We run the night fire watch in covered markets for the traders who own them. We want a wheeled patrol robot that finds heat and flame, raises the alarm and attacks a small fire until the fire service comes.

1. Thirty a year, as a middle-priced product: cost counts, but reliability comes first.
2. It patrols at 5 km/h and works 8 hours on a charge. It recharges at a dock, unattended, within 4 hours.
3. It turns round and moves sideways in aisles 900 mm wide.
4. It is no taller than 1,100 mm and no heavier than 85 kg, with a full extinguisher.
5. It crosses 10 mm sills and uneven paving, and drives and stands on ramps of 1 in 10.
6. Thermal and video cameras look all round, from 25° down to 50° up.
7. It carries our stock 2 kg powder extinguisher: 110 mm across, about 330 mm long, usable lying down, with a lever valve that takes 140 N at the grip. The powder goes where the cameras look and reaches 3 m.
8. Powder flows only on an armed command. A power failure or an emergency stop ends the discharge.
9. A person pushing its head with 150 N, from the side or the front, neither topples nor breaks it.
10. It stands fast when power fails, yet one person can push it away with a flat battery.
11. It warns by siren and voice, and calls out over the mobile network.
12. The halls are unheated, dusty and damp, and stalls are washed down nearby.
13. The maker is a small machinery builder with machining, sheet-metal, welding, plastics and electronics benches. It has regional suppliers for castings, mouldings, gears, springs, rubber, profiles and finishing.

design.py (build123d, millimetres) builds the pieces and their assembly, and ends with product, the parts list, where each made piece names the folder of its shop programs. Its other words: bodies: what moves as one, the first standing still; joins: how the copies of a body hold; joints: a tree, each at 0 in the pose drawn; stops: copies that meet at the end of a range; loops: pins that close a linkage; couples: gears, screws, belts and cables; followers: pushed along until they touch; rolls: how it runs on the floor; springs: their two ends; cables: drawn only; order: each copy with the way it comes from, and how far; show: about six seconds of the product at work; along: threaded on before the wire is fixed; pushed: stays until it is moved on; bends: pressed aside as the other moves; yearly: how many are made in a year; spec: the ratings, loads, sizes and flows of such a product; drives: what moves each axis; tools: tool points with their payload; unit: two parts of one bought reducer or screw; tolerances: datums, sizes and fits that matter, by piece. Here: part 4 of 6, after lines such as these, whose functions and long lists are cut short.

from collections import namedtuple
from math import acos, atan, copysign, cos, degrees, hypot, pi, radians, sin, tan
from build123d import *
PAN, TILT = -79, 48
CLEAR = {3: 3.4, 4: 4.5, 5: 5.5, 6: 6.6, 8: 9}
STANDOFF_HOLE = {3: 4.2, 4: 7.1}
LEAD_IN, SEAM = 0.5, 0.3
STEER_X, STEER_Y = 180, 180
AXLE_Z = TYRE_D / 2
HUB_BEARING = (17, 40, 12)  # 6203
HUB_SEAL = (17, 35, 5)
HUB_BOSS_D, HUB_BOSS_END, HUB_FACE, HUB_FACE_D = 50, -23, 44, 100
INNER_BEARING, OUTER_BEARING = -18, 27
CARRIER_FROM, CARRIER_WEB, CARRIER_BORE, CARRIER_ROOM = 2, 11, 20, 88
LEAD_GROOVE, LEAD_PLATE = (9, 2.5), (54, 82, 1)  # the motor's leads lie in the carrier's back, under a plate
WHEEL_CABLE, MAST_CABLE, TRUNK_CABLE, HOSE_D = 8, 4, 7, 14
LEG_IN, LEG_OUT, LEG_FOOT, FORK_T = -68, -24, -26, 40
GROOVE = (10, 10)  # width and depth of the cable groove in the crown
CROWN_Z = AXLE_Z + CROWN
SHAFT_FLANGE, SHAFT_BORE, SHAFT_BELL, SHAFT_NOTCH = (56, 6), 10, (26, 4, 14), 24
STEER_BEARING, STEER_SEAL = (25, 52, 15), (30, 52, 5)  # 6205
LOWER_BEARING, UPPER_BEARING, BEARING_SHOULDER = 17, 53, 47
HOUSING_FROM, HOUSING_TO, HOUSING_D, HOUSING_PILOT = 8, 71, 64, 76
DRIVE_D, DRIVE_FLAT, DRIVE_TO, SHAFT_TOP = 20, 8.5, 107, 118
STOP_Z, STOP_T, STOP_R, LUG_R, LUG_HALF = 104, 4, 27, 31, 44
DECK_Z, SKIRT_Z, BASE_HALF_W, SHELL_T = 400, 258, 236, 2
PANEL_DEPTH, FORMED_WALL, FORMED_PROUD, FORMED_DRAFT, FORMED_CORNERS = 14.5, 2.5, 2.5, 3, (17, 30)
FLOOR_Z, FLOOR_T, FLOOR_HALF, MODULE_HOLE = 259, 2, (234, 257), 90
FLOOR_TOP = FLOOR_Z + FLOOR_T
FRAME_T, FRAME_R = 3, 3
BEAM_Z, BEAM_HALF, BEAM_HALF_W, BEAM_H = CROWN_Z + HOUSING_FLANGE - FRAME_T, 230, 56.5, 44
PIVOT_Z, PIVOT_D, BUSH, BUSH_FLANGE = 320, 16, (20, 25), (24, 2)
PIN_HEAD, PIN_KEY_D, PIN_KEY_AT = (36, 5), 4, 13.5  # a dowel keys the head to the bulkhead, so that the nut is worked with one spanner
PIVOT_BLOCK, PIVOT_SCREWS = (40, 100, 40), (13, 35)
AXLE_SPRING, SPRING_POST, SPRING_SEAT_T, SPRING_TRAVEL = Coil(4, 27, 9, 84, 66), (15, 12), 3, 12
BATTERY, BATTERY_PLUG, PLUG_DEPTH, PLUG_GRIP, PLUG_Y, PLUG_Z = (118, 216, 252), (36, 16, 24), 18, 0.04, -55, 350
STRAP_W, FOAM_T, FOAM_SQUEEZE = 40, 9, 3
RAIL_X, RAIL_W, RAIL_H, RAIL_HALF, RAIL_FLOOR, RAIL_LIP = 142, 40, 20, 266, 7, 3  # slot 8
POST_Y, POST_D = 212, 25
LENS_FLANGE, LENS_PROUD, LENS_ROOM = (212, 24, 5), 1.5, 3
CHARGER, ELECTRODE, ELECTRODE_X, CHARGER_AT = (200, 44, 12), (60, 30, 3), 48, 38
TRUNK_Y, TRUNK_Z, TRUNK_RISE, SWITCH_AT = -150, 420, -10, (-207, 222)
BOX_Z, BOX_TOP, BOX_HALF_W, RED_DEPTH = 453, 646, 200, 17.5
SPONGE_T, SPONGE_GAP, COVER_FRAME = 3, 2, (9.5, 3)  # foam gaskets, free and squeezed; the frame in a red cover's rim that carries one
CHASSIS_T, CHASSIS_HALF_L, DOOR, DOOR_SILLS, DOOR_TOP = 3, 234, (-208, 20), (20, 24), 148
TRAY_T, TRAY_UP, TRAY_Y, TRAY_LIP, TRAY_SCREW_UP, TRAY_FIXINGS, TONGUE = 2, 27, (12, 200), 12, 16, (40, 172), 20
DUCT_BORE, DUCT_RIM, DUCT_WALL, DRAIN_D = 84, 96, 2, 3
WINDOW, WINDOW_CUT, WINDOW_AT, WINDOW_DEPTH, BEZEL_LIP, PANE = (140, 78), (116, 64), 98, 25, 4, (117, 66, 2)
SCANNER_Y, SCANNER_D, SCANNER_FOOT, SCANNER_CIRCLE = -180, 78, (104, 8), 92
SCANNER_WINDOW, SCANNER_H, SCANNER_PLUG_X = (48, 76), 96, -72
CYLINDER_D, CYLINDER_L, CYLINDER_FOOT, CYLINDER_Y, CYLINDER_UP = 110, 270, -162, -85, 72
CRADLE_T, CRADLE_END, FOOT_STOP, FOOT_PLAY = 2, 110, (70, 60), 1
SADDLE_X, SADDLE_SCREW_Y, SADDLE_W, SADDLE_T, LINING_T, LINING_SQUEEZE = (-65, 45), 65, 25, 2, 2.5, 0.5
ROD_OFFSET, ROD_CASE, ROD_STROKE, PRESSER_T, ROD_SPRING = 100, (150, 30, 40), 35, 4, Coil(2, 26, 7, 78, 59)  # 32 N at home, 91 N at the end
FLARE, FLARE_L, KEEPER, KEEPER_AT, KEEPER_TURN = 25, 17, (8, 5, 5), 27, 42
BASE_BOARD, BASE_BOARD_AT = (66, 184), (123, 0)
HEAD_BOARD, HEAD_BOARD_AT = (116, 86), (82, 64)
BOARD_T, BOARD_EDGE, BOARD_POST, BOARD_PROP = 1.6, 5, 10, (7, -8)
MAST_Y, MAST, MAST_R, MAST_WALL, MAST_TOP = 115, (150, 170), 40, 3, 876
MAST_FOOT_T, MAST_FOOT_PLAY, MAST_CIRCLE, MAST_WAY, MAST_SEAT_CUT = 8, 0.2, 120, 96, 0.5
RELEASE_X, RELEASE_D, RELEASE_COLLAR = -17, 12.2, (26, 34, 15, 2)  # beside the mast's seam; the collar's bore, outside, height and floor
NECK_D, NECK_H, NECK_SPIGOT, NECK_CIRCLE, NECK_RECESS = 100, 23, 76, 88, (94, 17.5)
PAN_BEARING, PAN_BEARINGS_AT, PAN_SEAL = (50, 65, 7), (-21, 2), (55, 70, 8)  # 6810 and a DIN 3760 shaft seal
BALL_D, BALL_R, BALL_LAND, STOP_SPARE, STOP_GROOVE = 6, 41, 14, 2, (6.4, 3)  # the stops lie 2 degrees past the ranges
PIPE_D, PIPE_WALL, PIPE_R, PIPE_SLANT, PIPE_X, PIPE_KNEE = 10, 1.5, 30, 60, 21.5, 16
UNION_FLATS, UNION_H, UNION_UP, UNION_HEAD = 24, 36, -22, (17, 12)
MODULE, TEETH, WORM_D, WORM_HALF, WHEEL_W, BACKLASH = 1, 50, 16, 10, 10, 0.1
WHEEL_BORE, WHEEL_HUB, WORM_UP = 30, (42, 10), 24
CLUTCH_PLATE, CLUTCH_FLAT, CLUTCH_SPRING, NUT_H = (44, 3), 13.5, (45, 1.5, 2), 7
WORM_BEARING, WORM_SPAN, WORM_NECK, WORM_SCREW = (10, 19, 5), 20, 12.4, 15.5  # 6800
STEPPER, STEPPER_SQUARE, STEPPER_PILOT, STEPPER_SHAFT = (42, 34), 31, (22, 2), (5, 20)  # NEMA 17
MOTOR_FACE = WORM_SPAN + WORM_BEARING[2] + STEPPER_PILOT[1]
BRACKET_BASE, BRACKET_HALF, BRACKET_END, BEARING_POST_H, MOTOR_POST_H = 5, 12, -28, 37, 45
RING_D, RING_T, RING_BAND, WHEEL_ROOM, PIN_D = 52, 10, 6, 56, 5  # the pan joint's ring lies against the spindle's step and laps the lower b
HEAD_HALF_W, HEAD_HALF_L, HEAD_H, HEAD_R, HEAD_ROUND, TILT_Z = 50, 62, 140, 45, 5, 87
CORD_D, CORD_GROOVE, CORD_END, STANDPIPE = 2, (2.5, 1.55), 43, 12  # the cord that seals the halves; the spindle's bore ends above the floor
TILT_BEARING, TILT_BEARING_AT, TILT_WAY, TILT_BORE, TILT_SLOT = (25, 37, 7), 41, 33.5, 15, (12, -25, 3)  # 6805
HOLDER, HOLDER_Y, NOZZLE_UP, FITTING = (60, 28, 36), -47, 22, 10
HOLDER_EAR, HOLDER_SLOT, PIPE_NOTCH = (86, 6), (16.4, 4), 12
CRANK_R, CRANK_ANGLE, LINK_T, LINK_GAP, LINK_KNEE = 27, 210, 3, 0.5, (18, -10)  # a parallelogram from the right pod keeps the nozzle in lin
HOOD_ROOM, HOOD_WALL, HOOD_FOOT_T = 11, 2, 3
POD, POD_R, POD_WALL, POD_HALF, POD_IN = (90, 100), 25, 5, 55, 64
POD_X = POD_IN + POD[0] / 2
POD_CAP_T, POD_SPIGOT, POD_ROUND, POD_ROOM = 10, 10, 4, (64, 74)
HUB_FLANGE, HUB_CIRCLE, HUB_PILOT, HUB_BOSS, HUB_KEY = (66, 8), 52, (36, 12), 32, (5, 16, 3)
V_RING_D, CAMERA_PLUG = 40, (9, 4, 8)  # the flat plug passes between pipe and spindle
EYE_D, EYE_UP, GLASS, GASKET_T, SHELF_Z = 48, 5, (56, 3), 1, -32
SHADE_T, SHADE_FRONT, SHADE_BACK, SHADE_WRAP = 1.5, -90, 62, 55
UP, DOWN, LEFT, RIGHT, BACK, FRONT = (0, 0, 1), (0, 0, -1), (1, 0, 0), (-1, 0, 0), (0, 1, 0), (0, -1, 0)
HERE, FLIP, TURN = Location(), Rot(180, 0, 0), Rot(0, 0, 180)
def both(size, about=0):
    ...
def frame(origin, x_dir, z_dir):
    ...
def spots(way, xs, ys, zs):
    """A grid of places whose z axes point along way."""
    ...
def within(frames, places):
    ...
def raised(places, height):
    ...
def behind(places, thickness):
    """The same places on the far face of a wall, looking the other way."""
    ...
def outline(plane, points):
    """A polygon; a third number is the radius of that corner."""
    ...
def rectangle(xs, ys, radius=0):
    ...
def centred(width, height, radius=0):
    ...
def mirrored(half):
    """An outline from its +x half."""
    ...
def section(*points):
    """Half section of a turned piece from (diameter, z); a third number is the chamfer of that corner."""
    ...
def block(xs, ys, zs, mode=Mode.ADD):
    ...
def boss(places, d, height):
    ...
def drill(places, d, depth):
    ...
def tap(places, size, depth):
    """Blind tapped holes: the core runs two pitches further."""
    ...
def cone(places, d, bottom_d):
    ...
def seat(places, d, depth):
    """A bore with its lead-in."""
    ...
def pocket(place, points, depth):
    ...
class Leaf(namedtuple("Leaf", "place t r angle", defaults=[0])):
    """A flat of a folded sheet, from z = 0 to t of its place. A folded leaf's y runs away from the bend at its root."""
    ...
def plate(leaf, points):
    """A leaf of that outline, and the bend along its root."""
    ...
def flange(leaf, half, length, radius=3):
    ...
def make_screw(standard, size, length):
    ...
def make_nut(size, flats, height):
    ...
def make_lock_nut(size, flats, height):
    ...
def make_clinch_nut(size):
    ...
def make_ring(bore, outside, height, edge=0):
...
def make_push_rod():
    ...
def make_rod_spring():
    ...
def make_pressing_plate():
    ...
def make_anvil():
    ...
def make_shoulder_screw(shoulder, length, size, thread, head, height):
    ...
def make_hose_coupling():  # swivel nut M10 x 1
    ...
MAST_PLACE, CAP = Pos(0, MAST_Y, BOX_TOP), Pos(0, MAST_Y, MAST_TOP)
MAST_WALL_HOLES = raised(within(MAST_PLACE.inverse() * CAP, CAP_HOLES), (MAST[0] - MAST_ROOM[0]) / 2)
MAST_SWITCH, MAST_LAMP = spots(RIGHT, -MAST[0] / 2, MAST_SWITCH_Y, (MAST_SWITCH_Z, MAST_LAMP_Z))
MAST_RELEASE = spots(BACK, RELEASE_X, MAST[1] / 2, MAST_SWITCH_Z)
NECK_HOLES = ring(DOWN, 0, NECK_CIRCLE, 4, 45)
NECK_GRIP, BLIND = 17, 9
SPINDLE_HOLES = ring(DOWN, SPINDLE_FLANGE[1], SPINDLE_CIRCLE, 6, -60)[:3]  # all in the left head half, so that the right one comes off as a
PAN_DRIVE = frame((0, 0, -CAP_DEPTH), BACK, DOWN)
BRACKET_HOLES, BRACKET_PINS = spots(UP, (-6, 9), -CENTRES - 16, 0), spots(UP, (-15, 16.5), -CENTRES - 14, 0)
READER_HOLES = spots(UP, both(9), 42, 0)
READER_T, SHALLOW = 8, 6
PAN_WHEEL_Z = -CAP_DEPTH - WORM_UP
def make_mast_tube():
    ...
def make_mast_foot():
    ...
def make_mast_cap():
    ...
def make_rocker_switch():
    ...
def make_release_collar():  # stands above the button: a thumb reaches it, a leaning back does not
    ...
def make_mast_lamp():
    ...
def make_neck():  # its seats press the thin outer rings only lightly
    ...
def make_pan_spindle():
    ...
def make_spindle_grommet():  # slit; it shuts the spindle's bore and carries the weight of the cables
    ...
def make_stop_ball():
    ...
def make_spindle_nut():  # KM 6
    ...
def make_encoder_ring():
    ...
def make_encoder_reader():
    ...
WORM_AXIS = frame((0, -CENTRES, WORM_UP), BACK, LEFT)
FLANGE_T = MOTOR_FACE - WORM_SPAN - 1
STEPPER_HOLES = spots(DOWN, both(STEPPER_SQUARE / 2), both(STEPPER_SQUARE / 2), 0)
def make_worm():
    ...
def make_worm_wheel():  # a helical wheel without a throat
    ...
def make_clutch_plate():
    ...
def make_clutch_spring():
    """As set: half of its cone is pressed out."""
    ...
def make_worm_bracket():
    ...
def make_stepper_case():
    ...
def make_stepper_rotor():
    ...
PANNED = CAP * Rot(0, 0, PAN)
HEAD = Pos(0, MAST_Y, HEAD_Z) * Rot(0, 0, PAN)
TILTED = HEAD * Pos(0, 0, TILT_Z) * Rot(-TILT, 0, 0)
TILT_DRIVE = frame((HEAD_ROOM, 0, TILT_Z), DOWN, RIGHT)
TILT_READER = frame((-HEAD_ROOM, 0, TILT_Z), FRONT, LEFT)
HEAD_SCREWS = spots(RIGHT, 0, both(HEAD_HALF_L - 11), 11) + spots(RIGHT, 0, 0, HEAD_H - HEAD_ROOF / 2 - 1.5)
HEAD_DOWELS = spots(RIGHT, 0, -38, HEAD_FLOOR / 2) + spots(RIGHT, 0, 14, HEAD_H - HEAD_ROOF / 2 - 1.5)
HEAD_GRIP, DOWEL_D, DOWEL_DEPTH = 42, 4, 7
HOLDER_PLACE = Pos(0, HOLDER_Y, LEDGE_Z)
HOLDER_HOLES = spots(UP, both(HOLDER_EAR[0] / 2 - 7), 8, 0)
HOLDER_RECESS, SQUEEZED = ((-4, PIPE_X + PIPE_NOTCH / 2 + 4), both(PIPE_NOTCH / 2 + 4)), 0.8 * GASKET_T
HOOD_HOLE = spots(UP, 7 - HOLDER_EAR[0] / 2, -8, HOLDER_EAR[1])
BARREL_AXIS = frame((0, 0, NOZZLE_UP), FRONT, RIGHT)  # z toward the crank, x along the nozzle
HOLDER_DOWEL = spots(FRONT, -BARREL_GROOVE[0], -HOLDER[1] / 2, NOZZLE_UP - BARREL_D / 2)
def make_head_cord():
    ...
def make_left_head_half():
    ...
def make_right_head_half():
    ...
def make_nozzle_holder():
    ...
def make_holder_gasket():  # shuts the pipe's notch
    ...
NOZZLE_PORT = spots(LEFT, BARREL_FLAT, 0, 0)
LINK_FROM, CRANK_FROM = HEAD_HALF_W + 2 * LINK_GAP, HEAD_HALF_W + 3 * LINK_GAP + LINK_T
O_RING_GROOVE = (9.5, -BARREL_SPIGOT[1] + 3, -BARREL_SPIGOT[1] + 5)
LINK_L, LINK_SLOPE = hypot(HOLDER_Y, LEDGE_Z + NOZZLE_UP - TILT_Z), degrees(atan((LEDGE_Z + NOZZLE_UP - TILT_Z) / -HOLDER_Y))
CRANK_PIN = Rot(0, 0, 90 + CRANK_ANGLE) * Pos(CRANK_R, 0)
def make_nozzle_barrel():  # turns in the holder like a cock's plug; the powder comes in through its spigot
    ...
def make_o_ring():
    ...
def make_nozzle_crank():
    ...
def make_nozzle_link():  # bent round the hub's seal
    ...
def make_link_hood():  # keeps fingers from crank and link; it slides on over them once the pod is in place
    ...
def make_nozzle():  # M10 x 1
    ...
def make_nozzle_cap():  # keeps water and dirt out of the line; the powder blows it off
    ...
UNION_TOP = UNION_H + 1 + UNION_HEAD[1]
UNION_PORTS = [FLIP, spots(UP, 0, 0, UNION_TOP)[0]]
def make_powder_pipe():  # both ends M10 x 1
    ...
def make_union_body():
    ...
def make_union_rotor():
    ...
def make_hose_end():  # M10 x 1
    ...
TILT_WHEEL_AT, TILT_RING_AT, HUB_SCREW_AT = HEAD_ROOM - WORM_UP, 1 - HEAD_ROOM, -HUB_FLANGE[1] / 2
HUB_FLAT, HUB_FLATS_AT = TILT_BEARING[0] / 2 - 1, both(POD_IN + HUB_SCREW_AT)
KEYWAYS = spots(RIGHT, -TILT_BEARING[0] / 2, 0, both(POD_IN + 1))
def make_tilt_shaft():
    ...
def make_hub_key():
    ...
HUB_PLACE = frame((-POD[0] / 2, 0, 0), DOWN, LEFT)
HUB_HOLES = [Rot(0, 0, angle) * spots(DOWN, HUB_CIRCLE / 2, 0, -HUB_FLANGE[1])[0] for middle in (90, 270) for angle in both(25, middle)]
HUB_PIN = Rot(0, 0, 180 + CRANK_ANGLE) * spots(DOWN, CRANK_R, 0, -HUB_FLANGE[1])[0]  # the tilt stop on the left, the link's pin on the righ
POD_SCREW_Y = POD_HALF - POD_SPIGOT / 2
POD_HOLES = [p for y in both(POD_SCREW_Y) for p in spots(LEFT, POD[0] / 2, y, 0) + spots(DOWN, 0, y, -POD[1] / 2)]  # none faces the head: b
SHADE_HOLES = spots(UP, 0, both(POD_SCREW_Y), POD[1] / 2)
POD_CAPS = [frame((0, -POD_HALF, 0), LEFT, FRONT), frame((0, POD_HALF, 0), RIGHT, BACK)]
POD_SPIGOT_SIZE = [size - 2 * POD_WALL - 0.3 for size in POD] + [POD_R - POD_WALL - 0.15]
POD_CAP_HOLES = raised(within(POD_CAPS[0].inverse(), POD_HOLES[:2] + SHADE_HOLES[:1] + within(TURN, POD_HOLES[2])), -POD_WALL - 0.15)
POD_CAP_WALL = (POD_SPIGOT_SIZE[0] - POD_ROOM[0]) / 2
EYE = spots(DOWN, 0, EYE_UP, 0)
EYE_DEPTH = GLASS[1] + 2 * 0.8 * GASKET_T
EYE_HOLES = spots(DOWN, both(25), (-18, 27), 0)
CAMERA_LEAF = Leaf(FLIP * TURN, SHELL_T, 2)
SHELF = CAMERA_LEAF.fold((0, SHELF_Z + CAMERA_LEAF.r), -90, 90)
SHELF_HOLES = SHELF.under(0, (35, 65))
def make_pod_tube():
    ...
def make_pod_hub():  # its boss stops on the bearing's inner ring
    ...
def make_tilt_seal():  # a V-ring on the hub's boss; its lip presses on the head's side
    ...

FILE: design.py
def make_pod_grommet():  # slit: it goes round the lead after the plug has passed
    with BuildPart() as grommet:
        revolve(section((MAST_CABLE, -6), (TILT_BORE + 0.6, -6, LEAD_IN), (TILT_BORE + 0.6, 0), (TILT_BORE + 5, 0), (TILT_BORE + 5, 2), (3 * MAST_CABLE, 2), (MAST_CABLE, -3.5)), Axis.Z)
    return grommet.part


def pod_cap():
    lid = extrude(outline(Plane.XY, centred(*POD, POD_R)), POD_CAP_T)
    fillet(lid.faces().sort_by(Axis.Z)[-1].edges(), POD_ROUND)
    extrude(outline(Plane.XY, centred(*POD_SPIGOT_SIZE)), -POD_SPIGOT)
    pocket(spots(DOWN, 0, 0, -POD_SPIGOT)[0], centred(*POD_ROOM, 9), POD_SPIGOT)
    drill(POD_CAP_HOLES, 4, POD_CAP_WALL)


def make_pod_front():
    with BuildPart() as cap:
        pod_cap()
        seat(EYE, GLASS[0] + 0.2, EYE_DEPTH)
        drill(EYE, EYE_D, POD_CAP_T)
        cone(behind(EYE, POD_CAP_T), EYE_D + 4, EYE_D)
        tap(EYE_HOLES, 3, SHALLOW)
    return cap.part


def make_pod_back():
    with BuildPart() as cap:
        pod_cap()
        pocket(FLIP, centred(*POD_ROOM, 9), POD_CAP_T - POD_WALL)
    return cap.part


def make_window_gasket():
    return make_ring(EYE_D + 1, GLASS[0], GASKET_T)


def make_camera_bracket():
    half, foot = POD_ROOM[0] / 2 - 1.5, SHELF_Z + CAMERA_LEAF.r
    with BuildPart() as bracket:
        plate(CAMERA_LEAF, mirrored([(22, foot), (half, foot + 7), (half, POD_ROOM[1] / 2 - 1.5, 9)]))
        flange(SHELF, 22, 80)
        drill(raised(EYE, SHELL_T), EYE_D - 2, SHELL_T)
        drill(raised(EYE_HOLES, SHELL_T) + SHELF_HOLES, CLEAR[3], SHELL_T)
    return bracket.part


CAMERAS = [(42, 42, 50, 38, 22), (42, 52, 72, 34, 10)]  # thermal and video: width, height and length, and the lens' diameter and length
LENS_AT, SOCKET_DEPTH = -4, 5
CAMERA_SOCKETS = spots(DOWN, 0, 0, [LENS_AT - lens_l - length for _, _, length, _, lens_l in CAMERAS])


def make_camera(k):
    (width, height, length, lens_d, lens_l), back = CAMERAS[k], CAMERA_SOCKETS[k].position.Z
    with BuildPart() as camera:
        extrude(outline(Plane.XY.offset(back), rectangle(both(width / 2), both(height / 2, EYE_UP), 3)), length)
        block(both(12), (SHELF_Z, EYE_UP), (-75, -32))
        boss(spots(UP, 0, EYE_UP, back + length), lens_d, lens_l)
        drill(spots(UP, 0, EYE_UP, LENS_AT), lens_d - 6, 3)
        drill(raised(SHELF_HOLES, -SHELL_T), 3, 8)
        pocket(CAMERA_SOCKETS[k], centred(CAMERA_PLUG[0] - 1, CAMERA_PLUG[1] - 1, 1), SOCKET_DEPTH)
    return camera.part


def make_camera_plug():
    width, height, length = CAMERA_PLUG
    with BuildPart() as plug:
        extrude(outline(Plane.XY, centred(width, height, 1)), length)
        extrude(outline(Plane.XY, centred(width - 1, height - 1 + PLUG_GRIP, 1)), 0.5 - SOCKET_DEPTH)
    return plug.part


def make_sunshade():
    roof = Leaf(HERE, SHADE_T, POD_R)
    half, middle, length = POD[0] / 2 - POD_R, (SHADE_FRONT + SHADE_BACK) / 2, (SHADE_BACK - SHADE_FRONT) / 2
    with BuildPart() as shade:
        plate(roof, rectangle(both(half), (SHADE_FRONT, SHADE_BACK)))
        for way in (1, -1):
            plate(roof.fold((way * half, middle), 90 - 90 * way, -SHADE_WRAP), mirrored([(length, 0), (length - 5, 5)]))
        drill(roof.top(0, both(POD_SCREW_Y)), CLEAR[4], SHADE_T)
    return shade.part


# ================================================================ where every copy stands
CORNERS, SPRUNG = ["front right", "front left", "rear right", "rear left"], ["right spring seat", "left spring seat"]
MODULES = [Pos(x, y) * (TURN if x < 0 else HERE) for y in both(STEER_Y) for x in both(STEER_X)]
HANDS = [1, 0, 0, 1]  # fork A or B: each clamp plate looks toward its end of the robot
FORKS, CROWNS = raised(MODULES, AXLE_Z), raised(MODULES, CROWN_Z)
WHEELS = within(FORKS, frame((0, 0, 0), DOWN, LEFT))
STATORS = [wheel * ENDS[hand] for wheel, hand in zip(WHEELS, HANDS)]
CLAMPS = [fork * (HERE, FLIP)[hand] * CLAMP_PLACE for fork, hand in zip(FORKS, HANDS)]
HUB_BEARINGS = within(WHEELS, [Pos(0, 0, z) for z in (INNER_BEARING, OUTER_BEARING)])
STEER_BEARINGS = within(CROWNS, [Pos(0, 0, z) for z in (LOWER_BEARING, UPPER_BEARING)])
BEARING_GAPS = raised(STEER_BEARINGS[::2], STEER_BEARING[2])
PIVOT = BEAMS[1] * Pos(0, 0, FRAME_T)
PIN = spots(BACK, 0, STEER_Y - PIN_GRIP / 2, PIVOT_Z)
GLANDS = sorted(within(BULKHEADS[1:3], GLAND_HOLES), key=lambda p: (round(p.position.Y), p.position.X))
RAILS = [Pos(x, 0, DECK_Z) for x in both(RAIL_X)]
PANELS = within(ENDS, frame((BASE_HALF_W, 0, SKIRT_Z), BACK, LEFT))
WALLS, LAMPS, WINDOW_PLACE = within(BOX, SIDE_FRAMES), within(DECK, LIGHTS), LID * BEZEL
REDS, DUCTS, ANTENNAS = raised(WALLS, SPONGE_GAP), within(WALLS, FAN_PLACE), within(WALLS, ANTENNA_PLACE)
VENTS = behind(DUCTS, CHASSIS_T)
CHARGER_AT_REAR, SOCKET, TRUNK = DECK * CHARGER_PLACE, DECK * SOCKET_PLACE, DECK * Pos(0, TRUNK_Y)
SCANNER = LID * Pos(0, SCANNER_Y)
BASE_BOARD_PLACE, HEAD_BOARD_PLACE = Pos(*BASE_BOARD_AT, FLOOR_Z + BOARD_POST), TRAY * Pos(*HEAD_BOARD_AT, BOARD_POST)
BOARD_SCREWS = within(BASE_BOARD_PLACE, board_holes(BASE_BOARD)) + within(HEAD_BOARD_PLACE, board_holes(HEAD_BOARD))
TILT_SHAFT = TILTED * frame((0, 0, 0), DOWN, LEFT)
DRIVES, READERS = [CAP * PAN_DRIVE, HEAD * TILT_DRIVE], [CAP * PAN_DRIVE, HEAD * TILT_READER]
WORM_WHEELS = [PANNED * Pos(0, 0, PAN_WHEEL_Z) * FLIP, TILT_SHAFT * Pos(0, 0, TILT_WHEEL_AT) * FLIP]
WORM_AXES = within(DRIVES, WORM_AXIS)
WORMS = [axis * Rot(0, 0, -TEETH * (((drive.inverse() * wheel).orientation.Z + 90) % (360 / TEETH))) for axis, drive, wheel in zip(WORM_AXES, DRIVES, WORM_WHEELS)]
WORM_BEARINGS = within(WORM_AXES, [Pos(0, 0, z) for z in (-WORM_SPAN - WORM_BEARING[2], WORM_SPAN)])
PAN_BEARINGS = within(CAP, [Pos(0, 0, z) for z in PAN_BEARINGS_AT])
TILT_BEARINGS = within(TILT_SHAFT, [Pos(0, 0, TILT_BEARING_AT), FLIP * Pos(0, 0, TILT_BEARING_AT)])
PODS = within(TILTED, [Pos(POD_X, 0), Pos(-POD_X, 0)])
POD_TUBES = [pod * end for pod, end in zip(PODS, ENDS)]
HUBS, FACES, HOLDER_ON_HEAD = within(POD_TUBES, HUB_PLACE), within(PODS, POD_CAPS[0]), HEAD * HOLDER_PLACE
BARREL = HOLDER_ON_HEAD * BARREL_AXIS * Rot(0, 0, TILT)
LINK = HEAD * frame((-LINK_FROM, 0, TILT_Z), FRONT, RIGHT) * Rot(0, 0, TILT) * CRANK_PIN * Rot(0, 0, LINK_SLOPE - TILT - 90 - CRANK_ANGLE)
UNION, ANVIL = MAST_PLACE * Pos(0, 0, UNION_UP), ROD * ANVIL_PLACE
CLUTCH_FROM = -WHEEL_HUB[1] - CLUTCH_PLATE[1]

PLACES = {
    "Tyre": WHEELS, "Rim": WHEELS, "Inner cover": WHEELS, "Outer cover": WHEELS, "Magnet ring": WHEELS, "Brake disc": WHEELS,
    "Cover screw": within(WHEELS, COVER_HOLES[0] + COVER_HOLES[1]),
    "Hub bearing inner": HUB_BEARINGS, "Hub bearing outer": HUB_BEARINGS, "Hub seal": raised(WHEELS, HUB_BOSS_END),
    "Axle": STATORS, "Axle sleeve": raised(STATORS, LEG_IN), "Stator carrier": STATORS, "Hub stator": STATORS, "Hall board": STATORS, "Brake body": STATORS,
    "Lead plate": raised(STATORS, CARRIER_FROM - LEAD_PLATE[2]), "Brake screw": raised(within(STATORS, BRAKE_HOLES), LEAD_PLATE[2]),
    "Fork A": FORKS[1:3], "Fork B": FORKS[::3], "Clamp plate": CLAMPS, "Clamp screw": within(CLAMPS, CLAMP_HOLES), "Crown sleeve": within(CROWNS, spots(RIGHT, -SHAFT_NOTCH, 0, -GROOVE[1] / 2)),
    "Steering shaft": CROWNS, "Shaft screw": within(CROWNS, SHAFT_HOLES), "Steering bearing inner": STEER_BEARINGS, "Steering bearing outer": STEER_BEARINGS,
    "Steering housing": CROWNS, "Housing screw": raised(within(CROWNS, HOUSING_HOLES), FRAME_T), "Steering seal": raised(CROWNS, HOUSING_FROM), "Circlip": raised(CROWNS, LOWER_BEARING),
    "Bearing spacer": BEARING_GAPS, "Bearing sleeve": BEARING_GAPS, "Reducer case": CROWNS, "Reducer hub": CROWNS,
    "Servo case": within(CROWNS, SERVO_AXIS), "Servo rotor": within(CROWNS, SERVO_AXIS), "Reducer screw": raised(within(CROWNS, REDUCER_HOLES), REDUCER_GRIP),
    "Stop screw": within(CROWNS, STOP_SCREW), "Stop disc": raised(CROWNS, STOP_Z), "Steering nut": raised(CROWNS, STOP_Z + STOP_T), "Cable bush": raised(CROWNS, SHAFT_TOP),

    "Floor": [FLOOR], "Boot": raised(MODULES, FLOOR_Z), "Boot clamp": raised(MODULES, FLOOR_Z), "Bulkhead": BULKHEADS, "Floor nut": FLOOR_NUTS,
    "Edge guard": within(BULKHEADS, within(Pos(0, FRAME_T / 2), within(ENDS, Plane.XZ.location))), "Cable gland": GLANDS, "Gland nut": behind(GLANDS, FRAME_T),
    "Spring bearer": BEARERS, "Spring post": SPRING_POSTS, "Spring seat": within(SPRING_POSTS, [Pos(0, 0, POST_STEP), Pos(0, 0, POST_SHOULDER) * FLIP]),
    "Axle spring": raised(SPRING_POSTS, POST_STEP + SPRING_SEAT_T), "Post washer": raised(SPRING_POSTS, POST_SHOULDER), "Post nut": raised(SPRING_POSTS, POST_SHOULDER + WASHER_M8[2]),
    "Rail nut": behind(within(BULKHEADS, RAIL_NUTS), FRAME_T), "Panel standoff": raised(within(BULKHEADS[::3], PANEL_POSTS), -FRAME_T),
    "Axle beam": BEAMS, "Beam seat": within(BEAMS[0], BEAM_SEATS), "Beam nut": behind(within(BEAMS[0], BEAM_HOLES), 2 * FRAME_T), "Beam screw": within(BEAMS[0], BEAM_HOLES), "Buffer": BUFFERS,
    "Pivot block": [PIVOT], "Pivot screw": within(BEAMS[1], PIVOT_HOLES), "Pivot bush": raised(within(PIVOT, PIVOT_SEATS), BEAM_HALF_W - PIVOT_BLOCK[1] / 2), "Pivot pin": PIN,
    "Pivot dowel": behind(within(PIN, PIN_KEY), 0), "Pivot washer": raised(PIN, PIN_GRIP), "Pivot nut": raised(PIN, PIN_GRIP + 2.5),
    "Battery tub": [TUB], "Tub screw": within(TUB, TUB_HOLES), "Tub nut": behind(within(BELLIES, BELLY_HOLES), 2 * SHELL_T),
    "Belly cover": BELLIES, "Belly trim": within(BELLIES, BELLY_EDGES), "Belly screw": within(BELLIES, BELLY_HOLES + BELLY_TAB_HOLES), "Side tub": SIDE_TUBS, "Side tub screw": within(SIDE_TUBS, SIDE_HOLES),
    "Battery": [TUB * Pos(0, 0, SHELL_T)], "Battery plug": within(TUB * Pos(0, 0, SHELL_T), BATTERY_SOCKETS),
    "Battery pad": [STRAP * FLIP], "Battery strap": [STRAP], "Strap screw": within(STRAP, STRAP_HOLES),
    **{name: unit_places(name, FLOOR_TOP) for name in BASE_UNITS}, "Driver screw": unit_screws(BASE_UNITS, FLOOR_TOP, FLOOR_T),
    "Board standoff": raised(BOARD_SCREWS, -BOARD_T - BOARD_POST), "Base board": [BASE_BOARD_PLACE], "Head board": [HEAD_BOARD_PLACE], "Board screw": BOARD_SCREWS,

    "Base shell": [DECK], "Light stud": raised(within(LAMPS, LIGHT_STUDS), -SHELL_T), "Light lens": LAMPS, "Light board": behind(LAMPS, -LENS_FLANGE[2] - BOARD_T),
    "Light nut": raised(within(LAMPS, LIGHT_STUDS), LENS_FLANGE[2] + BOARD_T),
    "Shell nut": behind(within([TRUNK, SOCKET], SOCKET_HOLES) + raised(within(CHARGER_AT_REAR, CHARGER_HOLES), -CHARGER[2]), SHELL_T),
    "Trunk plug": [TRUNK], "Charging socket": [SOCKET], "Socket screw": raised(within([TRUNK, SOCKET], SOCKET_HOLES), SOCKET_T),
    "Charging block": [CHARGER_AT_REAR], "Charging block screw": within(CHARGER_AT_REAR, CHARGER_HOLES), "Electrode": within(CHARGER_AT_REAR, ELECTRODES),
    "Electrode screw": within(CHARGER_AT_REAR, within(ELECTRODES, ELECTRODE_HOLES)), "Main switch": [Pos(*SWITCH_AT, DECK_Z)], "Switch nut": behind(Pos(*SWITCH_AT, DECK_Z), SHELL_T),
    "Release collar": within(MAST_PLACE, MAST_RELEASE), "Release button": raised(within(MAST_PLACE, MAST_RELEASE), RELEASE_COLLAR[3]), "Release nut": behind(within(MAST_PLACE, MAST_RELEASE), MAST_WALL),
    "Side panel": PANELS, "Panel screw": within(PANELS, PANEL_HOLES), "Rail": RAILS, "Rail screw": RAIL_SCREWS,
    "Rail cap": within(RAILS, within(ENDS, frame((0, -RAIL_HALF, 0), LEFT, FRONT))), "Slot nut": spots(UP, both(RAIL_X), both(POST_Y), DECK_Z + RAIL_H - RAIL_LIP),
    "Box post": spots(UP, both(RAIL_X), both(POST_Y), DECK_Z + RAIL_H), "Post screw": within(BOX, POST_HOLES),

    "Box chassis": [BOX], "Cover standoff": raised(within(WALLS, RED_POSTS), -CHASSIS_T), "Grommet": [BOX * Pos(0, TRUNK_RISE)], "Filter mat": [Pos(*VENT_AT, BOX_FLOOR)],
    **{name: unit_places(name, BOX_FLOOR) for name in BOX_UNITS}, "Unit screw": unit_screws(BOX_UNITS, BOX_FLOOR, CHASSIS_T),
    "Tray": [TRAY], "Tray nut": behind(within(BOX, TRAY_NUTS), CHASSIS_T), "Tray screw": raised(within(BOX, TRAY_NUTS), TRAY_T),
    **{name: unit_places(name, TRAY_TOP) for name in TRAY_UNITS}, "Tray unit screw": unit_screws(TRAY_UNITS, TRAY_TOP, TRAY_T),
    "Fan": VENTS[:1], "Speaker": VENTS[1:], "Fan screw": raised(within(DUCTS, FAN_HOLES), DUCT_WALL), "Grille duct": DUCTS, "Duct gasket": raised(DUCTS, DUCT_H),
    "Antenna": ANTENNAS, "Antenna nut": behind(ANTENNAS, CHASSIS_T), "Bridge grommet": raised(within(BRIDGES[0], BRIDGE_WAYS), -CHASSIS_T),
    "Cover frame": REDS, "Cover gasket": raised(REDS, -SPONGE_T), "Floor seal": within(BOX, within(ENDS, Pos(0, CHASSIS_HALF_L))),
    "Mast bridge": BRIDGES[:1], "Scanner bridge": BRIDGES[1:], "Bridge nut": behind(BRIDGE_NUTS, CHASSIS_T), "Bridge screw": raised(BRIDGE_NUTS, CHASSIS_T),
    "Mast nut": behind(within(BRIDGES[0], MAST_HOLES), CHASSIS_T), "Scanner nut": behind(within(BRIDGES[1], SCANNER_HOLES), CHASSIS_T),
    "Box shell": [LID], "Bezel nut": behind(within(WINDOW_PLACE, BEZEL_HOLES), SHELL_T), "Sensor bezel": [WINDOW_PLACE], "Bezel screw": raised(within(WINDOW_PLACE, BEZEL_HOLES), BEZEL_LIP),
    "Sensor pane": raised(WINDOW_PLACE, BEZEL_LIP - PANE[2]), "Depth camera": within(WINDOW_PLACE, BARS[0]), "Camera glass": within(WINDOW_PLACE, BARS[0]), "Work lamp": within(WINDOW_PLACE, BARS[1]),

    "Sensor screw": raised(within(WINDOW_PLACE, within(BARS, BAR_HOLES)), BEZEL_WALL), "Sonar": within(LID, SONARS),
    "Stop button": within(LID, STOP_BUTTONS), "Button nut": behind(within(LID, STOP_BUTTONS), SHELL_T),
    "Scanner base": [SCANNER], "Scanner window": raised(SCANNER, SCANNER_WINDOW[0]), "Scanner cap": raised(SCANNER, SCANNER_WINDOW[1]), "Scanner plug": within(SCANNER, SCANNER_WAY),
    "Scanner screw": raised(within(SCANNER, SCANNER_HOLES), SCANNER_FOOT[1]),
    "Red cover": REDS, "Red cover screw": raised(within(REDS, RED_POSTS), RED_DEPTH), "Grille": behind(within(REDS, FAN_PLACE), FORMED_WALL - RED_DEPTH),

    "Cradle": [CRADLE], "Cradle nut": behind(within(CRADLE, CRADLE_HOLES), CRADLE_T + CHASSIS_T), "Cylinder strap": within(CRADLE, SADDLES),
    "Strap lining": within(CRADLE, within(SADDLES, spots(LEFT, -SADDLE_W / 2, 0, CYLINDER_UP))),
    "Cradle screw": raised(within(CRADLE, CRADLE_HOLES[:4]), SADDLE_T) + within(CRADLE, CRADLE_HOLES[4:]), "Cylinder": [CYLINDER], "Valve lever": [LEVER],
    "Push rod case": [ROD], "Push rod": [PRESSER], "Push rod screw": raised(within(ROD, ROD_HOLES), CRADLE_T), "Pressing plate": [PRESSER], "Pressing screw": within(PRESSER, PRESSER_HOLES),
    "Rod spring": raised(ANVIL, PRESSER_T), "Anvil": [ANVIL], "Anvil screw": raised(within(ANVIL, ANVIL_HOLES), PRESSER_T), "Handle rest": [ANVIL * REST_HOLE], "Handle keeper": [ANVIL * KEEPER_HOLE], "Hose coupling": within(CYLINDER, OUTLET),

    "Mast tube": [MAST_PLACE], "Mast foot": [MAST_PLACE], "Mast screw": raised(within(MAST_PLACE, MAST_HOLES), MAST_FOOT_T),
    "Rocker switch": [MAST_PLACE * MAST_SWITCH * Rot(0, 0, 90)], "Mast lamp": [MAST_PLACE * MAST_LAMP], "Mast cap": [CAP], "Cap screw": within(MAST_PLACE, MAST_WALL_HOLES),
    "Neck": [CAP], "Neck screw": raised(within(CAP, NECK_HOLES), NECK_GRIP), "Pan bearing inner": PAN_BEARINGS, "Pan bearing outer": PAN_BEARINGS,
    "Pan spindle": [PANNED], "Spindle screw": within(PANNED, SPINDLE_HOLES), "Pan seal": raised(CAP, NECK_RECESS[1] - PAN_SEAL[2]),
    "Stop ball": [CAP * Pos(0, BALL_R, NECK_RECESS[1] - STOP_GROOVE[1] + BALL_D / 2)],
    "Spindle nut": raised(WORM_WHEELS[0], WHEEL_W / 2 + CLUTCH_PLATE[1]) + behind(WORM_WHEELS[1], CLUTCH_SPRING[2] - CLUTCH_FROM),
    "Encoder ring": [PANNED * Pos(0, 0, PAN_BEARINGS_AT[0]) * FLIP, TILT_SHAFT * Pos(0, 0, TILT_RING_AT)], "Encoder reader": READERS, "Reader screw": raised(within(READERS, READER_HOLES), READER_T),
    "Worm wheel": WORM_WHEELS, "Clutch plate": within(WORM_WHEELS, spots(UP, 0, 0, (CLUTCH_FROM, WHEEL_W / 2))), "Clutch spring": behind(WORM_WHEELS, -CLUTCH_FROM),
    "Worm": WORMS, "Worm set screw": within(WORMS, spots(LEFT, STEPPER_SHAFT[0] / 2 - 0.5 + 4, 0, WORM_SCREW)), "Worm bearing inner": WORM_BEARINGS, "Worm bearing outer": WORM_BEARINGS,
    "Worm bracket": DRIVES, "Bracket screw": raised(within(DRIVES, BRACKET_HOLES), BRACKET_BASE), "Bracket pin": raised(within(DRIVES, BRACKET_PINS), -PIN_D),
    "Stepper case": raised(WORM_AXES, MOTOR_FACE), "Stepper rotor": raised(WORMS, MOTOR_FACE), "Stepper screw": within(raised(WORM_AXES, MOTOR_FACE - FLANGE_T), STEPPER_HOLES),

    "Left head half": [HEAD], "Right head half": [HEAD], "Head screw": raised(within(HEAD, HEAD_SCREWS), HEAD_GRIP), "Head dowel": raised(within(HEAD, HEAD_DOWELS), -6),
    "Nozzle holder": [HOLDER_ON_HEAD], "Holder screw": raised(within(HOLDER_ON_HEAD, HOLDER_HOLES), HOLDER_EAR[1]), "Barrel dowel": raised(within(HOLDER_ON_HEAD, HOLDER_DOWEL), -HOLDER[1]),
    "Nozzle barrel": [BARREL], "Barrel ring": raised(BARREL, sum(O_RING_GROOVE[1:]) / 2), "Nozzle": within(BARREL, NOZZLE_PORT), "Nozzle crank": raised(BARREL, CRANK_FROM),
    "Crank washer": raised(BARREL, CRANK_FROM + LINK_T), "Crank screw": raised(BARREL, CRANK_FROM + LINK_T + 0.8), "Nozzle link": [LINK], "Link screw": [LINK * Pos(LINK_L, 0, LINK_T)],
    "Head cord": [HEAD], "Holder gasket": raised(HOLDER_ON_HEAD, SQUEEZED - GASKET_T), "Spindle grommet": raised(HEAD, STANDPIPE), "Nozzle cap": within(BARREL, NOZZLE_PORT),
    "Link hood": [HEAD], "Hood screw": raised(within(HOLDER_ON_HEAD, HOOD_HOLE), HOOD_FOOT_T),
    "Powder pipe": [HEAD], "Pipe nut": raised(UNION, UNION_TOP), "Union body": [UNION], "Union rotor": [UNION], "Hose end": [UNION * UNION_PORTS[0]],
    "Tilt shaft": [TILT_SHAFT], "Tilt bearing inner": TILT_BEARINGS, "Tilt bearing outer": TILT_BEARINGS,
    "Pod tube": POD_TUBES, "Pod hub": HUBS, "Pod grommet": raised(HUBS, HUB_PILOT[1]), "Pod hub screw": within(HUBS, HUB_HOLES), "Hub set screw": within(HUBS, spots(LEFT, HUB_FLAT + 8, 0, HUB_SCREW_AT)),
    "Hub key": raised(within(TILT_SHAFT, KEYWAYS), -HUB_KEY[2]), "Stop pin": raised(HUBS[0] * HUB_PIN, -7.5), "Link pin": raised(HUBS[1] * HUB_PIN, -6.6), "Tilt seal": HUBS,
    "Pod front": FACES, "Pod back": within(PODS, POD_CAPS[1]), "Pod screw": within(POD_TUBES, POD_HOLES + raised(SHADE_HOLES, SHADE_T)), "Sunshade": raised(PODS, POD[1] / 2),
    "Window gasket": within(FACES, [Pos(0, EYE_UP, z) for z in (EYE_DEPTH - GASKET_T, 0)]),
    "Germanium window": within(FACES[0], Pos(0, EYE_UP, SQUEEZED)), "Glass window": within(FACES[1], Pos(0, EYE_UP, SQUEEZED)),
    "Camera bracket": FACES, "Window screw": raised(within(FACES, EYE_HOLES), SHELL_T), "Thermal camera": FACES[:1], "Video camera": FACES[1:], "Camera screw": within(FACES, SHELF_HOLES),
    "Camera plug": [face * socket for face, socket in zip(FACES, CAMERA_SOCKETS)]}

# standard, thread, length, finish. Every screw, set screw and plain nut of the wheels, forks, steering, frame, push rod and head is set with medium threadlocker.
SCREWS = {
    "Cover screw": ("ISO10642", 4, 12, "blackened steel"), "Brake screw": ("ISO4762", 4, 16), "Clamp screw": ("ISO4762", 6, 20, "stainless steel"),
    "Shaft screw": ("ISO10642", 5, 16), "Housing screw": ("ISO7380", 8, 16), "Reducer screw": ("ISO4762", 5, 35), "Stop screw": ("ISO4762", 5, 6),
    "Beam screw": ("ISO4762", 6, 12), "Pivot screw": ("ISO4762", 6, 14), "Tub screw": ("ISO7380", 4, 8), "Belly screw": ("ISO7380", 4, 8, "stainless steel"), "Side tub screw": ("ISO7380", 4, 8),
    "Strap screw": ("ISO7380", 4, 8), "Driver screw": ("ISO7380", 4, 8), "Board screw": ("ISO7380", 3, 8), "Socket screw": ("ISO7380", 4, 8),
    "Charging block screw": ("ISO7380", 4, 16), "Electrode screw": ("ISO10642", 3, 10), "Panel screw": ("ISO7380", 4, 8, "dark grey paint"), "Rail screw": ("ISO7380", 5, 16),
    "Post screw": ("ISO4762", 6, 45), "Unit screw": ("ISO7380", 4, 10), "Tray unit screw": ("ISO7380", 4, 8), "Tray screw": ("ISO7380", 4, 10), "Fan screw": ("ISO7380", 4, 12), "Bridge screw": ("ISO7380", 4, 10),
    "Bezel screw": ("ISO7380", 3, 8, "blackened steel"), "Sensor screw": ("ISO7380", 3, 10), "Scanner screw": ("ISO7380", 4, 16, "stainless steel"), "Red cover screw": ("ISO7380", 4, 8, "#d8404a paint"),
    "Cradle screw": ("ISO7380", 6, 12), "Push rod screw": ("ISO7380", 4, 8), "Pressing screw": ("ISO4762", 4, 12), "Anvil screw": ("ISO7380", 4, 10), "Mast screw": ("ISO4762", 6, 20),
    "Cap screw": ("ISO7380", 4, 10, "white paint"), "Neck screw": ("ISO4762", 4, 25), "Spindle screw": ("ISO10642", 4, 12), "Reader screw": ("ISO4762", 3, 12),
    "Crank screw": ("ISO7380", 3, 8, "stainless steel"), "Worm set screw": ("ISO4026", 3, 4), "Bracket screw": ("ISO4762", 4, 10), "Stepper screw": ("ISO7380", 3, 10),
    "Head screw": ("ISO4762", 4, 50), "Holder screw": ("ISO7380", 4, 12, "stainless steel"), "Pod hub screw": ("ISO10642", 4, 16), "Hub set screw": ("ISO4026", 4, 8),
    "Hood screw": ("ISO7380", 4, 8, "stainless steel"), "Pod screw": ("ISO7380", 4, 12, "stainless steel"), "Window screw": ("ISO7380", 3, 6), "Camera screw": ("ISO7380", 3, 8)}
CLINCH_NUTS = {"Floor nut": 4, "Beam nut": 6, "Buffer nut": 6, "Rail nut": 5, "Tub nut": 4, "Shell nut": 4, "Bridge nut": 4, "Mast nut": 6, "Scanner nut": 4, "Bezel nut": 3, "Cradle nut": 6, "Tray nut": 4}
COVER_POST = 20


def copies(name, piece):
    return [place * piece for place in PLACES[name]]


def screws(name):
    return copies(name, make_screw(*SCREWS[name][:3]))


def clinch_nuts(name):
    return copies(name, make_clinch_nut(CLINCH_NUTS[name]))


if __name__ == "__main__":
    assembly = Compound(children=[
        *copies("Tyre", make_tyre()),  # Tyre
        *copies("Rim", make_rim()),  # Rim
        *copies("Inner cover", make_inner_cover()),  # Inner cover
        *copies("Outer cover", make_outer_cover()),  # Outer cover
        *copies("Magnet ring", make_magnet_ring()),  # Magnet ring
        *copies("Brake disc", make_brake_disc()),  # Brake disc
        *screws("Cover screw"),  # Cover screw
        *copies("Hub bearing inner", make_race(HUB_BEARING, False)),  # Hub bearing inner
        *copies("Hub bearing outer", make_race(HUB_BEARING, True)),  # Hub bearing outer
        *copies("Hub seal", make_ring(*HUB_SEAL)),  # Hub seal
        *copies("Axle", make_axle()),  # Axle
        *copies("Axle sleeve", make_cable_sleeve()),  # Axle sleeve
        *copies("Stator carrier", make_stator_carrier()),  # Stator carrier
        *copies("Hub stator", make_hub_stator()),  # Hub stator
        *copies("Hall board", make_hall_board()),  # Hall board
        *copies("Brake body", make_brake_body()),  # Brake body
        *copies("Lead plate", make_lead_plate()),  # Lead plate
        *screws("Brake screw"),  # Brake screw
        *copies("Fork A", make_fork_a()),  # Fork A
        *copies("Fork B", make_fork_b()),  # Fork B
        *copies("Clamp plate", make_clamp_plate()),  # Clamp plate
        *screws("Clamp screw"),  # Clamp screw
        *copies("Crown sleeve", make_cable_sleeve()),  # Crown sleeve
        *copies("Steering shaft", make_steering_shaft()),  # Steering shaft
        *screws("Shaft screw"),  # Shaft screw
        *copies("Steering bearing inner", make_race(STEER_BEARING, False)),  # Steering bearing inner
        *copies("Steering bearing outer", make_race(STEER_BEARING, True)),  # Steering bearing outer
        *copies("Steering housing", make_steering_housing()),  # Steering housing
        *screws("Housing screw"),  # Housing screw
        *copies("Steering seal", make_ring(*STEER_SEAL)),  # Steering seal
        *copies("Circlip", make_circlip()),  # Circlip
        *copies("Bearing spacer", make_bearing_spacer()),  # Bearing spacer
        *copies("Bearing sleeve", make_bearing_sleeve()),  # Bearing sleeve
        *copies("Reducer case", make_reducer_case()),  # Reducer case
        *copies("Reducer hub", make_reducer_hub()),  # Reducer hub
        *copies("Servo case", make_servo_case()),  # Servo case
        *copies("Servo rotor", make_servo_rotor()),  # Servo rotor
        *screws("Reducer screw"),  # Reducer screw
        *screws("Stop screw"),  # Stop screw
        *copies("Stop disc", make_stop_disc()),  # Stop disc
        *copies("Steering nut", make_nut(16, 24, 8)),  # Steering nut
        *copies("Cable bush", make_cable_bush()),  # Cable bush
        *copies("Floor", make_floor()),  # Floor
        *copies("Boot", make_boot()),  # Boot
        *copies("Boot clamp", make_boot_clamp()),  # Boot clamp
        *copies("Bulkhead", make_bulkhead()),  # Bulkhead
        *clinch_nuts("Floor nut"),  # Floor nut
        *copies("Edge guard", make_edge_guard()),  # Edge guard
        *copies("Cable gland", make_cable_gland()),  # Cable gland
        *copies("Gland nut", make_nut(16, 22, 5)),  # Gland nut
        *clinch_nuts("Rail nut"),  # Rail nut
        *copies("Panel standoff", make_ring(4, STANDOFF_HOLE[4], COVER_POST)),  # Panel standoff
        *copies("Axle beam", make_axle_beam()),  # Axle beam
        *copies("Beam seat", make_beam_seat()),  # Beam seat
        *clinch_nuts("Beam nut"),  # Beam nut
        *screws("Beam screw"),  # Beam screw
        *copies("Buffer", make_buffer()),  # Buffer
        *copies("Spring bearer", make_spring_bearer()),  # Spring bearer
        *copies("Spring post", make_spring_post()),  # Spring post
        *copies("Spring seat", make_spring_seat()),  # Spring seat
        *copies("Axle spring", make_axle_spring()),  # Axle spring
        *copies("Post washer", make_ring(*WASHER_M8)),  # Post washer
        *copies("Post nut", make_lock_nut(8, 13, 9.2)),  # Post nut
        *copies("Pivot block", make_pivot_block()),  # Pivot block
        *screws("Pivot screw"),  # Pivot screw
        *copies("Pivot bush", make_pivot_bush()),  # Pivot bush
        *copies("Pivot pin", make_pivot_pin()),  # Pivot pin
        *copies("Pivot dowel", make_ring(0, PIN_KEY_D, PIN_HEAD[1] + FRAME_T, 0.4)),  # Pivot dowel
        *copies("Pivot washer", make_ring(13, 24, 2.5)),  # Pivot washer
        *copies("Pivot nut", make_lock_nut(12, 18, 14.4)),  # Pivot nut
        *copies("Battery tub", make_battery_tub()),  # Battery tub
        *screws("Tub screw"),  # Tub screw
        *clinch_nuts("Tub nut"),  # Tub nut
        *copies("Belly cover", make_belly_cover()),  # Belly cover
        *copies("Belly trim", make_belly_trim()),  # Belly trim
        *screws("Belly screw"),  # Belly screw
        *copies("Side tub", make_side_tub()),  # Side tub
        *screws("Side tub screw"),  # Side tub screw
        *copies("Battery", make_battery()),  # Battery
        *copies("Battery plug", make_battery_plug()),  # Battery plug
        *copies("Battery pad", make_pad((110, STRAP_W - 4, FOAM_T))),  # Battery pad
        *copies("Battery strap", make_battery_strap()),  # Battery strap
        *screws("Strap screw"),  # Strap screw
        *copies("Motor driver", make_unit("Motor driver")),  # Motor driver
        *copies("Contactor", make_unit("Contactor")),  # Contactor
        *copies("Main fuse", make_unit("Main fuse")),  # Main fuse
        *copies("Charge combiner", make_unit("Charge combiner")),  # Charge combiner
        *screws("Driver screw"),  # Driver screw
        *copies("Board standoff", make_ring(3, STANDOFF_HOLE[3], BOARD_POST)),  # Board standoff
        *copies("Base board", make_base_board()),  # Base board
        *copies("Head board", make_head_board()),  # Head board
        *screws("Board screw"),  # Board screw
        *copies("Base shell", make_base_shell()),  # Base shell
        *copies("Light stud", make_ring(0, 3, 12)),  # Light stud
        *copies("Light lens", make_light_lens()),  # Light lens
        *copies("Light board", make_light_board()),  # Light board
        *copies("Light nut", make_nut(3, 5.5, 2.4)),  # Light nut
        *clinch_nuts("Shell nut"),  # Shell nut
        *copies("Trunk plug", make_trunk_plug()),  # Trunk plug
        *copies("Charging socket", make_charging_socket()),  # Charging socket
        *screws("Socket screw"),  # Socket screw
        *copies("Charging block", make_charging_block()),  # Charging block
        *screws("Charging block screw"),  # Charging block screw
        *copies("Electrode", make_electrode()),  # Electrode
        *screws("Electrode screw"),  # Electrode screw
        *copies("Main switch", make_main_switch()),  # Main switch
        *copies("Switch nut", make_nut(16, 24, 8)),  # Switch nut
        *copies("Release button", make_release_button()),  # Release button
        *copies("Release nut", make_nut(12, 18, 6)),  # Release nut
        *copies("Release collar", make_release_collar()),  # Release collar
        *copies("Side panel", make_side_panel()),  # Side panel
        *screws("Panel screw"),  # Panel screw
        *copies("Rail", make_rail()),  # Rail
        *screws("Rail screw"),  # Rail screw
        *copies("Rail cap", make_rail_cap()),  # Rail cap
        *copies("Slot nut", make_slot_nut()),  # Slot nut
        *copies("Box post", make_box_post()),  # Box post
        *screws("Post screw"),  # Post screw
        *copies("Box chassis", make_box_chassis()),  # Box chassis
        *copies("Cover standoff", make_ring(4, STANDOFF_HOLE[4], COVER_POST)),  # Cover standoff
        *copies("Grommet", make_grommet()),  # Grommet
        *copies("Filter mat", make_pad(VENT)),  # Filter mat
        *copies("Tray", make_tray()),  # Tray
        *clinch_nuts("Tray nut"),  # Tray nut
        *screws("Tray screw"),  # Tray screw
        *screws("Tray unit screw"),  # Tray unit screw
        *copies("Computer", make_unit("Computer")),  # Computer
        *copies("Router", make_unit("Router")),  # Router
        *copies("Converter", make_unit("Converter")),  # Converter
        *copies("Amplifier", make_unit("Amplifier")),  # Amplifier
        *copies("Inertial sensor", make_unit("Inertial sensor")),  # Inertial sensor
        *copies("Door sensor", make_unit("Door sensor")),  # Door sensor
        *screws("Unit screw"),  # Unit screw
        *copies("Fan", make_fan()),  # Fan
        *copies("Speaker", make_speaker()),  # Speaker
        *screws("Fan screw"),  # Fan screw
        *copies("Grille duct", make_grille_duct()),  # Grille duct
        *copies("Duct gasket", make_duct_gasket()),  # Duct gasket
        *copies("Antenna", make_antenna()),  # Antenna
        *copies("Antenna nut", make_nut(12, 18, 6)),  # Antenna nut
        *copies("Bridge grommet", make_bridge_grommet()),  # Bridge grommet
        *copies("Floor seal", make_floor_seal()),  # Floor seal
        *copies("Mast bridge", make_mast_bridge()),  # Mast bridge
        *copies("Scanner bridge", make_scanner_bridge()),  # Scanner bridge
        *clinch_nuts("Bridge nut"),  # Bridge nut
        *screws("Bridge screw"),  # Bridge screw
        *clinch_nuts("Mast nut"),  # Mast nut
        *clinch_nuts("Scanner nut"),  # Scanner nut
        *copies("Box shell", make_box_shell()),  # Box shell
        *clinch_nuts("Bezel nut"),  # Bezel nut
        *copies("Sensor bezel", make_sensor_bezel()),  # Sensor bezel
        *screws("Bezel screw"),  # Bezel screw
        *copies("Sensor pane", make_sensor_pane()),  # Sensor pane
        *copies("Depth camera", make_depth_camera()),  # Depth camera
        *copies("Camera glass", make_camera_glass()),  # Camera glass
        *copies("Work lamp", make_work_lamp()),  # Work lamp
        *screws("Sensor screw"),  # Sensor screw
        *copies("Sonar", make_sonar()),  # Sonar
        *copies("Stop button", make_stop_button()),  # Stop button
        *copies("Button nut", make_nut(22, 27, 5)),  # Button nut
        *copies("Scanner base", make_scanner_base()),  # Scanner base
        *copies("Scanner window", make_ring(0, SCANNER_D, SCANNER_WINDOW[1] - SCANNER_WINDOW[0])),  # Scanner window
        *copies("Scanner cap", make_scanner_cap()),  # Scanner cap
        *copies("Scanner plug", make_scanner_plug()),  # Scanner plug
        *screws("Scanner screw"),  # Scanner screw
        *copies("Red cover", make_red_cover()),  # Red cover
        *copies("Cover frame", make_cover_frame()),  # Cover frame
        *copies("Cover gasket", make_cover_gasket()),  # Cover gasket
        *screws("Red cover screw"),  # Red cover screw
        *copies("Grille", make_grille()),  # Grille
        *copies("Cradle", make_cradle()),  # Cradle
        *clinch_nuts("Cradle nut"),  # Cradle nut
        *copies("Cylinder strap", make_cylinder_strap()),  # Cylinder strap
        *copies("Strap lining", make_strap_lining()),  # Strap lining
        *screws("Cradle screw"),  # Cradle screw
        *copies("Cylinder", make_cylinder()),  # Cylinder
        *copies("Valve lever", make_valve_lever()),  # Valve lever
        *copies("Push rod case", make_push_rod_case()),  # Push rod case
        *copies("Push rod", make_push_rod()),  # Push rod
        *copies("Rod spring", make_rod_spring()),  # Rod spring
        *screws("Push rod screw"),  # Push rod screw
        *copies("Pressing plate", make_pressing_plate()),  # Pressing plate
        *screws("Pressing screw"),  # Pressing screw
        *copies("Anvil", make_anvil()),  # Anvil
        *screws("Anvil screw"),  # Anvil screw
        *copies("Handle rest", make_shoulder_screw(*KEEPER, 6, 14, 4)),  # Handle rest
        *copies("Handle keeper", make_shoulder_screw(*KEEPER, 6, 18, 6)),  # Handle keeper
        *copies("Hose coupling", make_hose_coupling()),  # Hose coupling
        *copies("Mast tube", make_mast_tube()),  # Mast tube
        *copies("Mast foot", make_mast_foot()),  # Mast foot
        *screws("Mast screw"),  # Mast screw
        *copies("Rocker switch", make_rocker_switch()),  # Rocker switch
        *copies("Mast lamp", make_mast_lamp()),  # Mast lamp
        *copies("Mast cap", make_mast_cap()),  # Mast cap
        *screws("Cap screw"),  # Cap screw
        *copies("Neck", make_neck()),  # Neck
        *screws("Neck screw"),  # Neck screw
        *copies("Pan bearing inner", make_race(PAN_BEARING, False)),  # Pan bearing inner
        *copies("Pan bearing outer", make_race(PAN_BEARING, True)),  # Pan bearing outer
        *copies("Pan spindle", make_pan_spindle()),  # Pan spindle
        *screws("Spindle screw"),  # Spindle screw
        *copies("Pan seal", make_ring(*PAN_SEAL)),  # Pan seal
        *copies("Stop ball", make_stop_ball()),  # Stop ball
        *copies("Spindle nut", make_spindle_nut()),  # Spindle nut
        *copies("Encoder ring", make_encoder_ring()),  # Encoder ring
        *copies("Encoder reader", make_encoder_reader()),  # Encoder reader
        *screws("Reader screw"),  # Reader screw
        *copies("Worm wheel", make_worm_wheel()),  # Worm wheel
        *copies("Clutch plate", make_clutch_plate()),  # Clutch plate

        *copies("Clutch spring", make_clutch_spring()),  # Clutch spring
        *copies("Worm", make_worm()),  # Worm
        *screws("Worm set screw"),  # Worm set screw
        *copies("Worm bearing inner", make_race(WORM_BEARING, False)),  # Worm bearing inner
        *copies("Worm bearing outer", make_race(WORM_BEARING, True)),  # Worm bearing outer
        *copies("Worm bracket", make_worm_bracket()),  # Worm bracket
        *screws("Bracket screw"),  # Bracket screw
        *copies("Bracket pin", make_ring(0, PIN_D, 10, 0.4)),  # Bracket pin
        *copies("Stepper case", make_stepper_case()),  # Stepper case
        *copies("Stepper rotor", make_stepper_rotor()),  # Stepper rotor
        *screws("Stepper screw"),  # Stepper screw
        *copies("Left head half", make_left_head_half()),  # Left head half
        *copies("Right head half", make_right_head_half()),  # Right head half
        *screws("Head screw"),  # Head screw
        *copies("Head dowel", make_ring(0, 4, 12, 0.4)),  # Head dowel
        *copies("Nozzle holder", make_nozzle_holder()),  # Nozzle holder
        *screws("Holder screw"),  # Holder screw
        *copies("Barrel dowel", make_ring(0, 4, HOLDER[1], 0.4)),  # Barrel dowel
        *copies("Nozzle barrel", make_nozzle_barrel()),  # Nozzle barrel
        *copies("Barrel ring", make_o_ring()),  # Barrel ring
        *copies("Nozzle crank", make_nozzle_crank()),  # Nozzle crank
        *copies("Crank washer", make_ring(3.2, 9, 0.8)),  # Crank washer
        *screws("Crank screw"),  # Crank screw
        *copies("Nozzle link", make_nozzle_link()),  # Nozzle link
        *copies("Link screw", make_shoulder_screw(PIN_D, 4, 4, LINK_T, 8, 1.5)),  # Link screw
        *copies("Powder pipe", make_powder_pipe()),  # Powder pipe
        *copies("Pipe nut", make_nut(PIPE_D, 16, 5)),  # Pipe nut
        *copies("Union body", make_union_body()),  # Union body
        *copies("Union rotor", make_union_rotor()),  # Union rotor
        *copies("Hose end", make_hose_end()),  # Hose end
        *copies("Nozzle", make_nozzle()),  # Nozzle
        *copies("Nozzle cap", make_nozzle_cap()),  # Nozzle cap
        *copies("Head cord", make_head_cord()),  # Head cord
        *copies("Holder gasket", make_holder_gasket()),  # Holder gasket
        *copies("Spindle grommet", make_spindle_grommet()),  # Spindle grommet
        *copies("Link hood", make_link_hood()),  # Link hood
        *screws("Hood screw"),  # Hood screw
        *copies("Tilt seal", make_tilt_seal()),  # Tilt seal
        *copies("Tilt shaft", make_tilt_shaft()),  # Tilt shaft
        *copies("Tilt bearing inner", make_race(TILT_BEARING, False)),  # Tilt bearing inner
        *copies("Tilt bearing outer", make_race(TILT_BEARING, True)),  # Tilt bearing outer
        *copies("Pod tube", make_pod_tube()),  # Pod tube
        *copies("Pod hub", make_pod_hub()),  # Pod hub
        *copies("Pod grommet", make_pod_grommet()),  # Pod grommet
        *screws("Pod hub screw"),  # Pod hub screw
        *screws("Hub set screw"),  # Hub set screw
        *copies("Hub key", make_hub_key()),  # Hub key
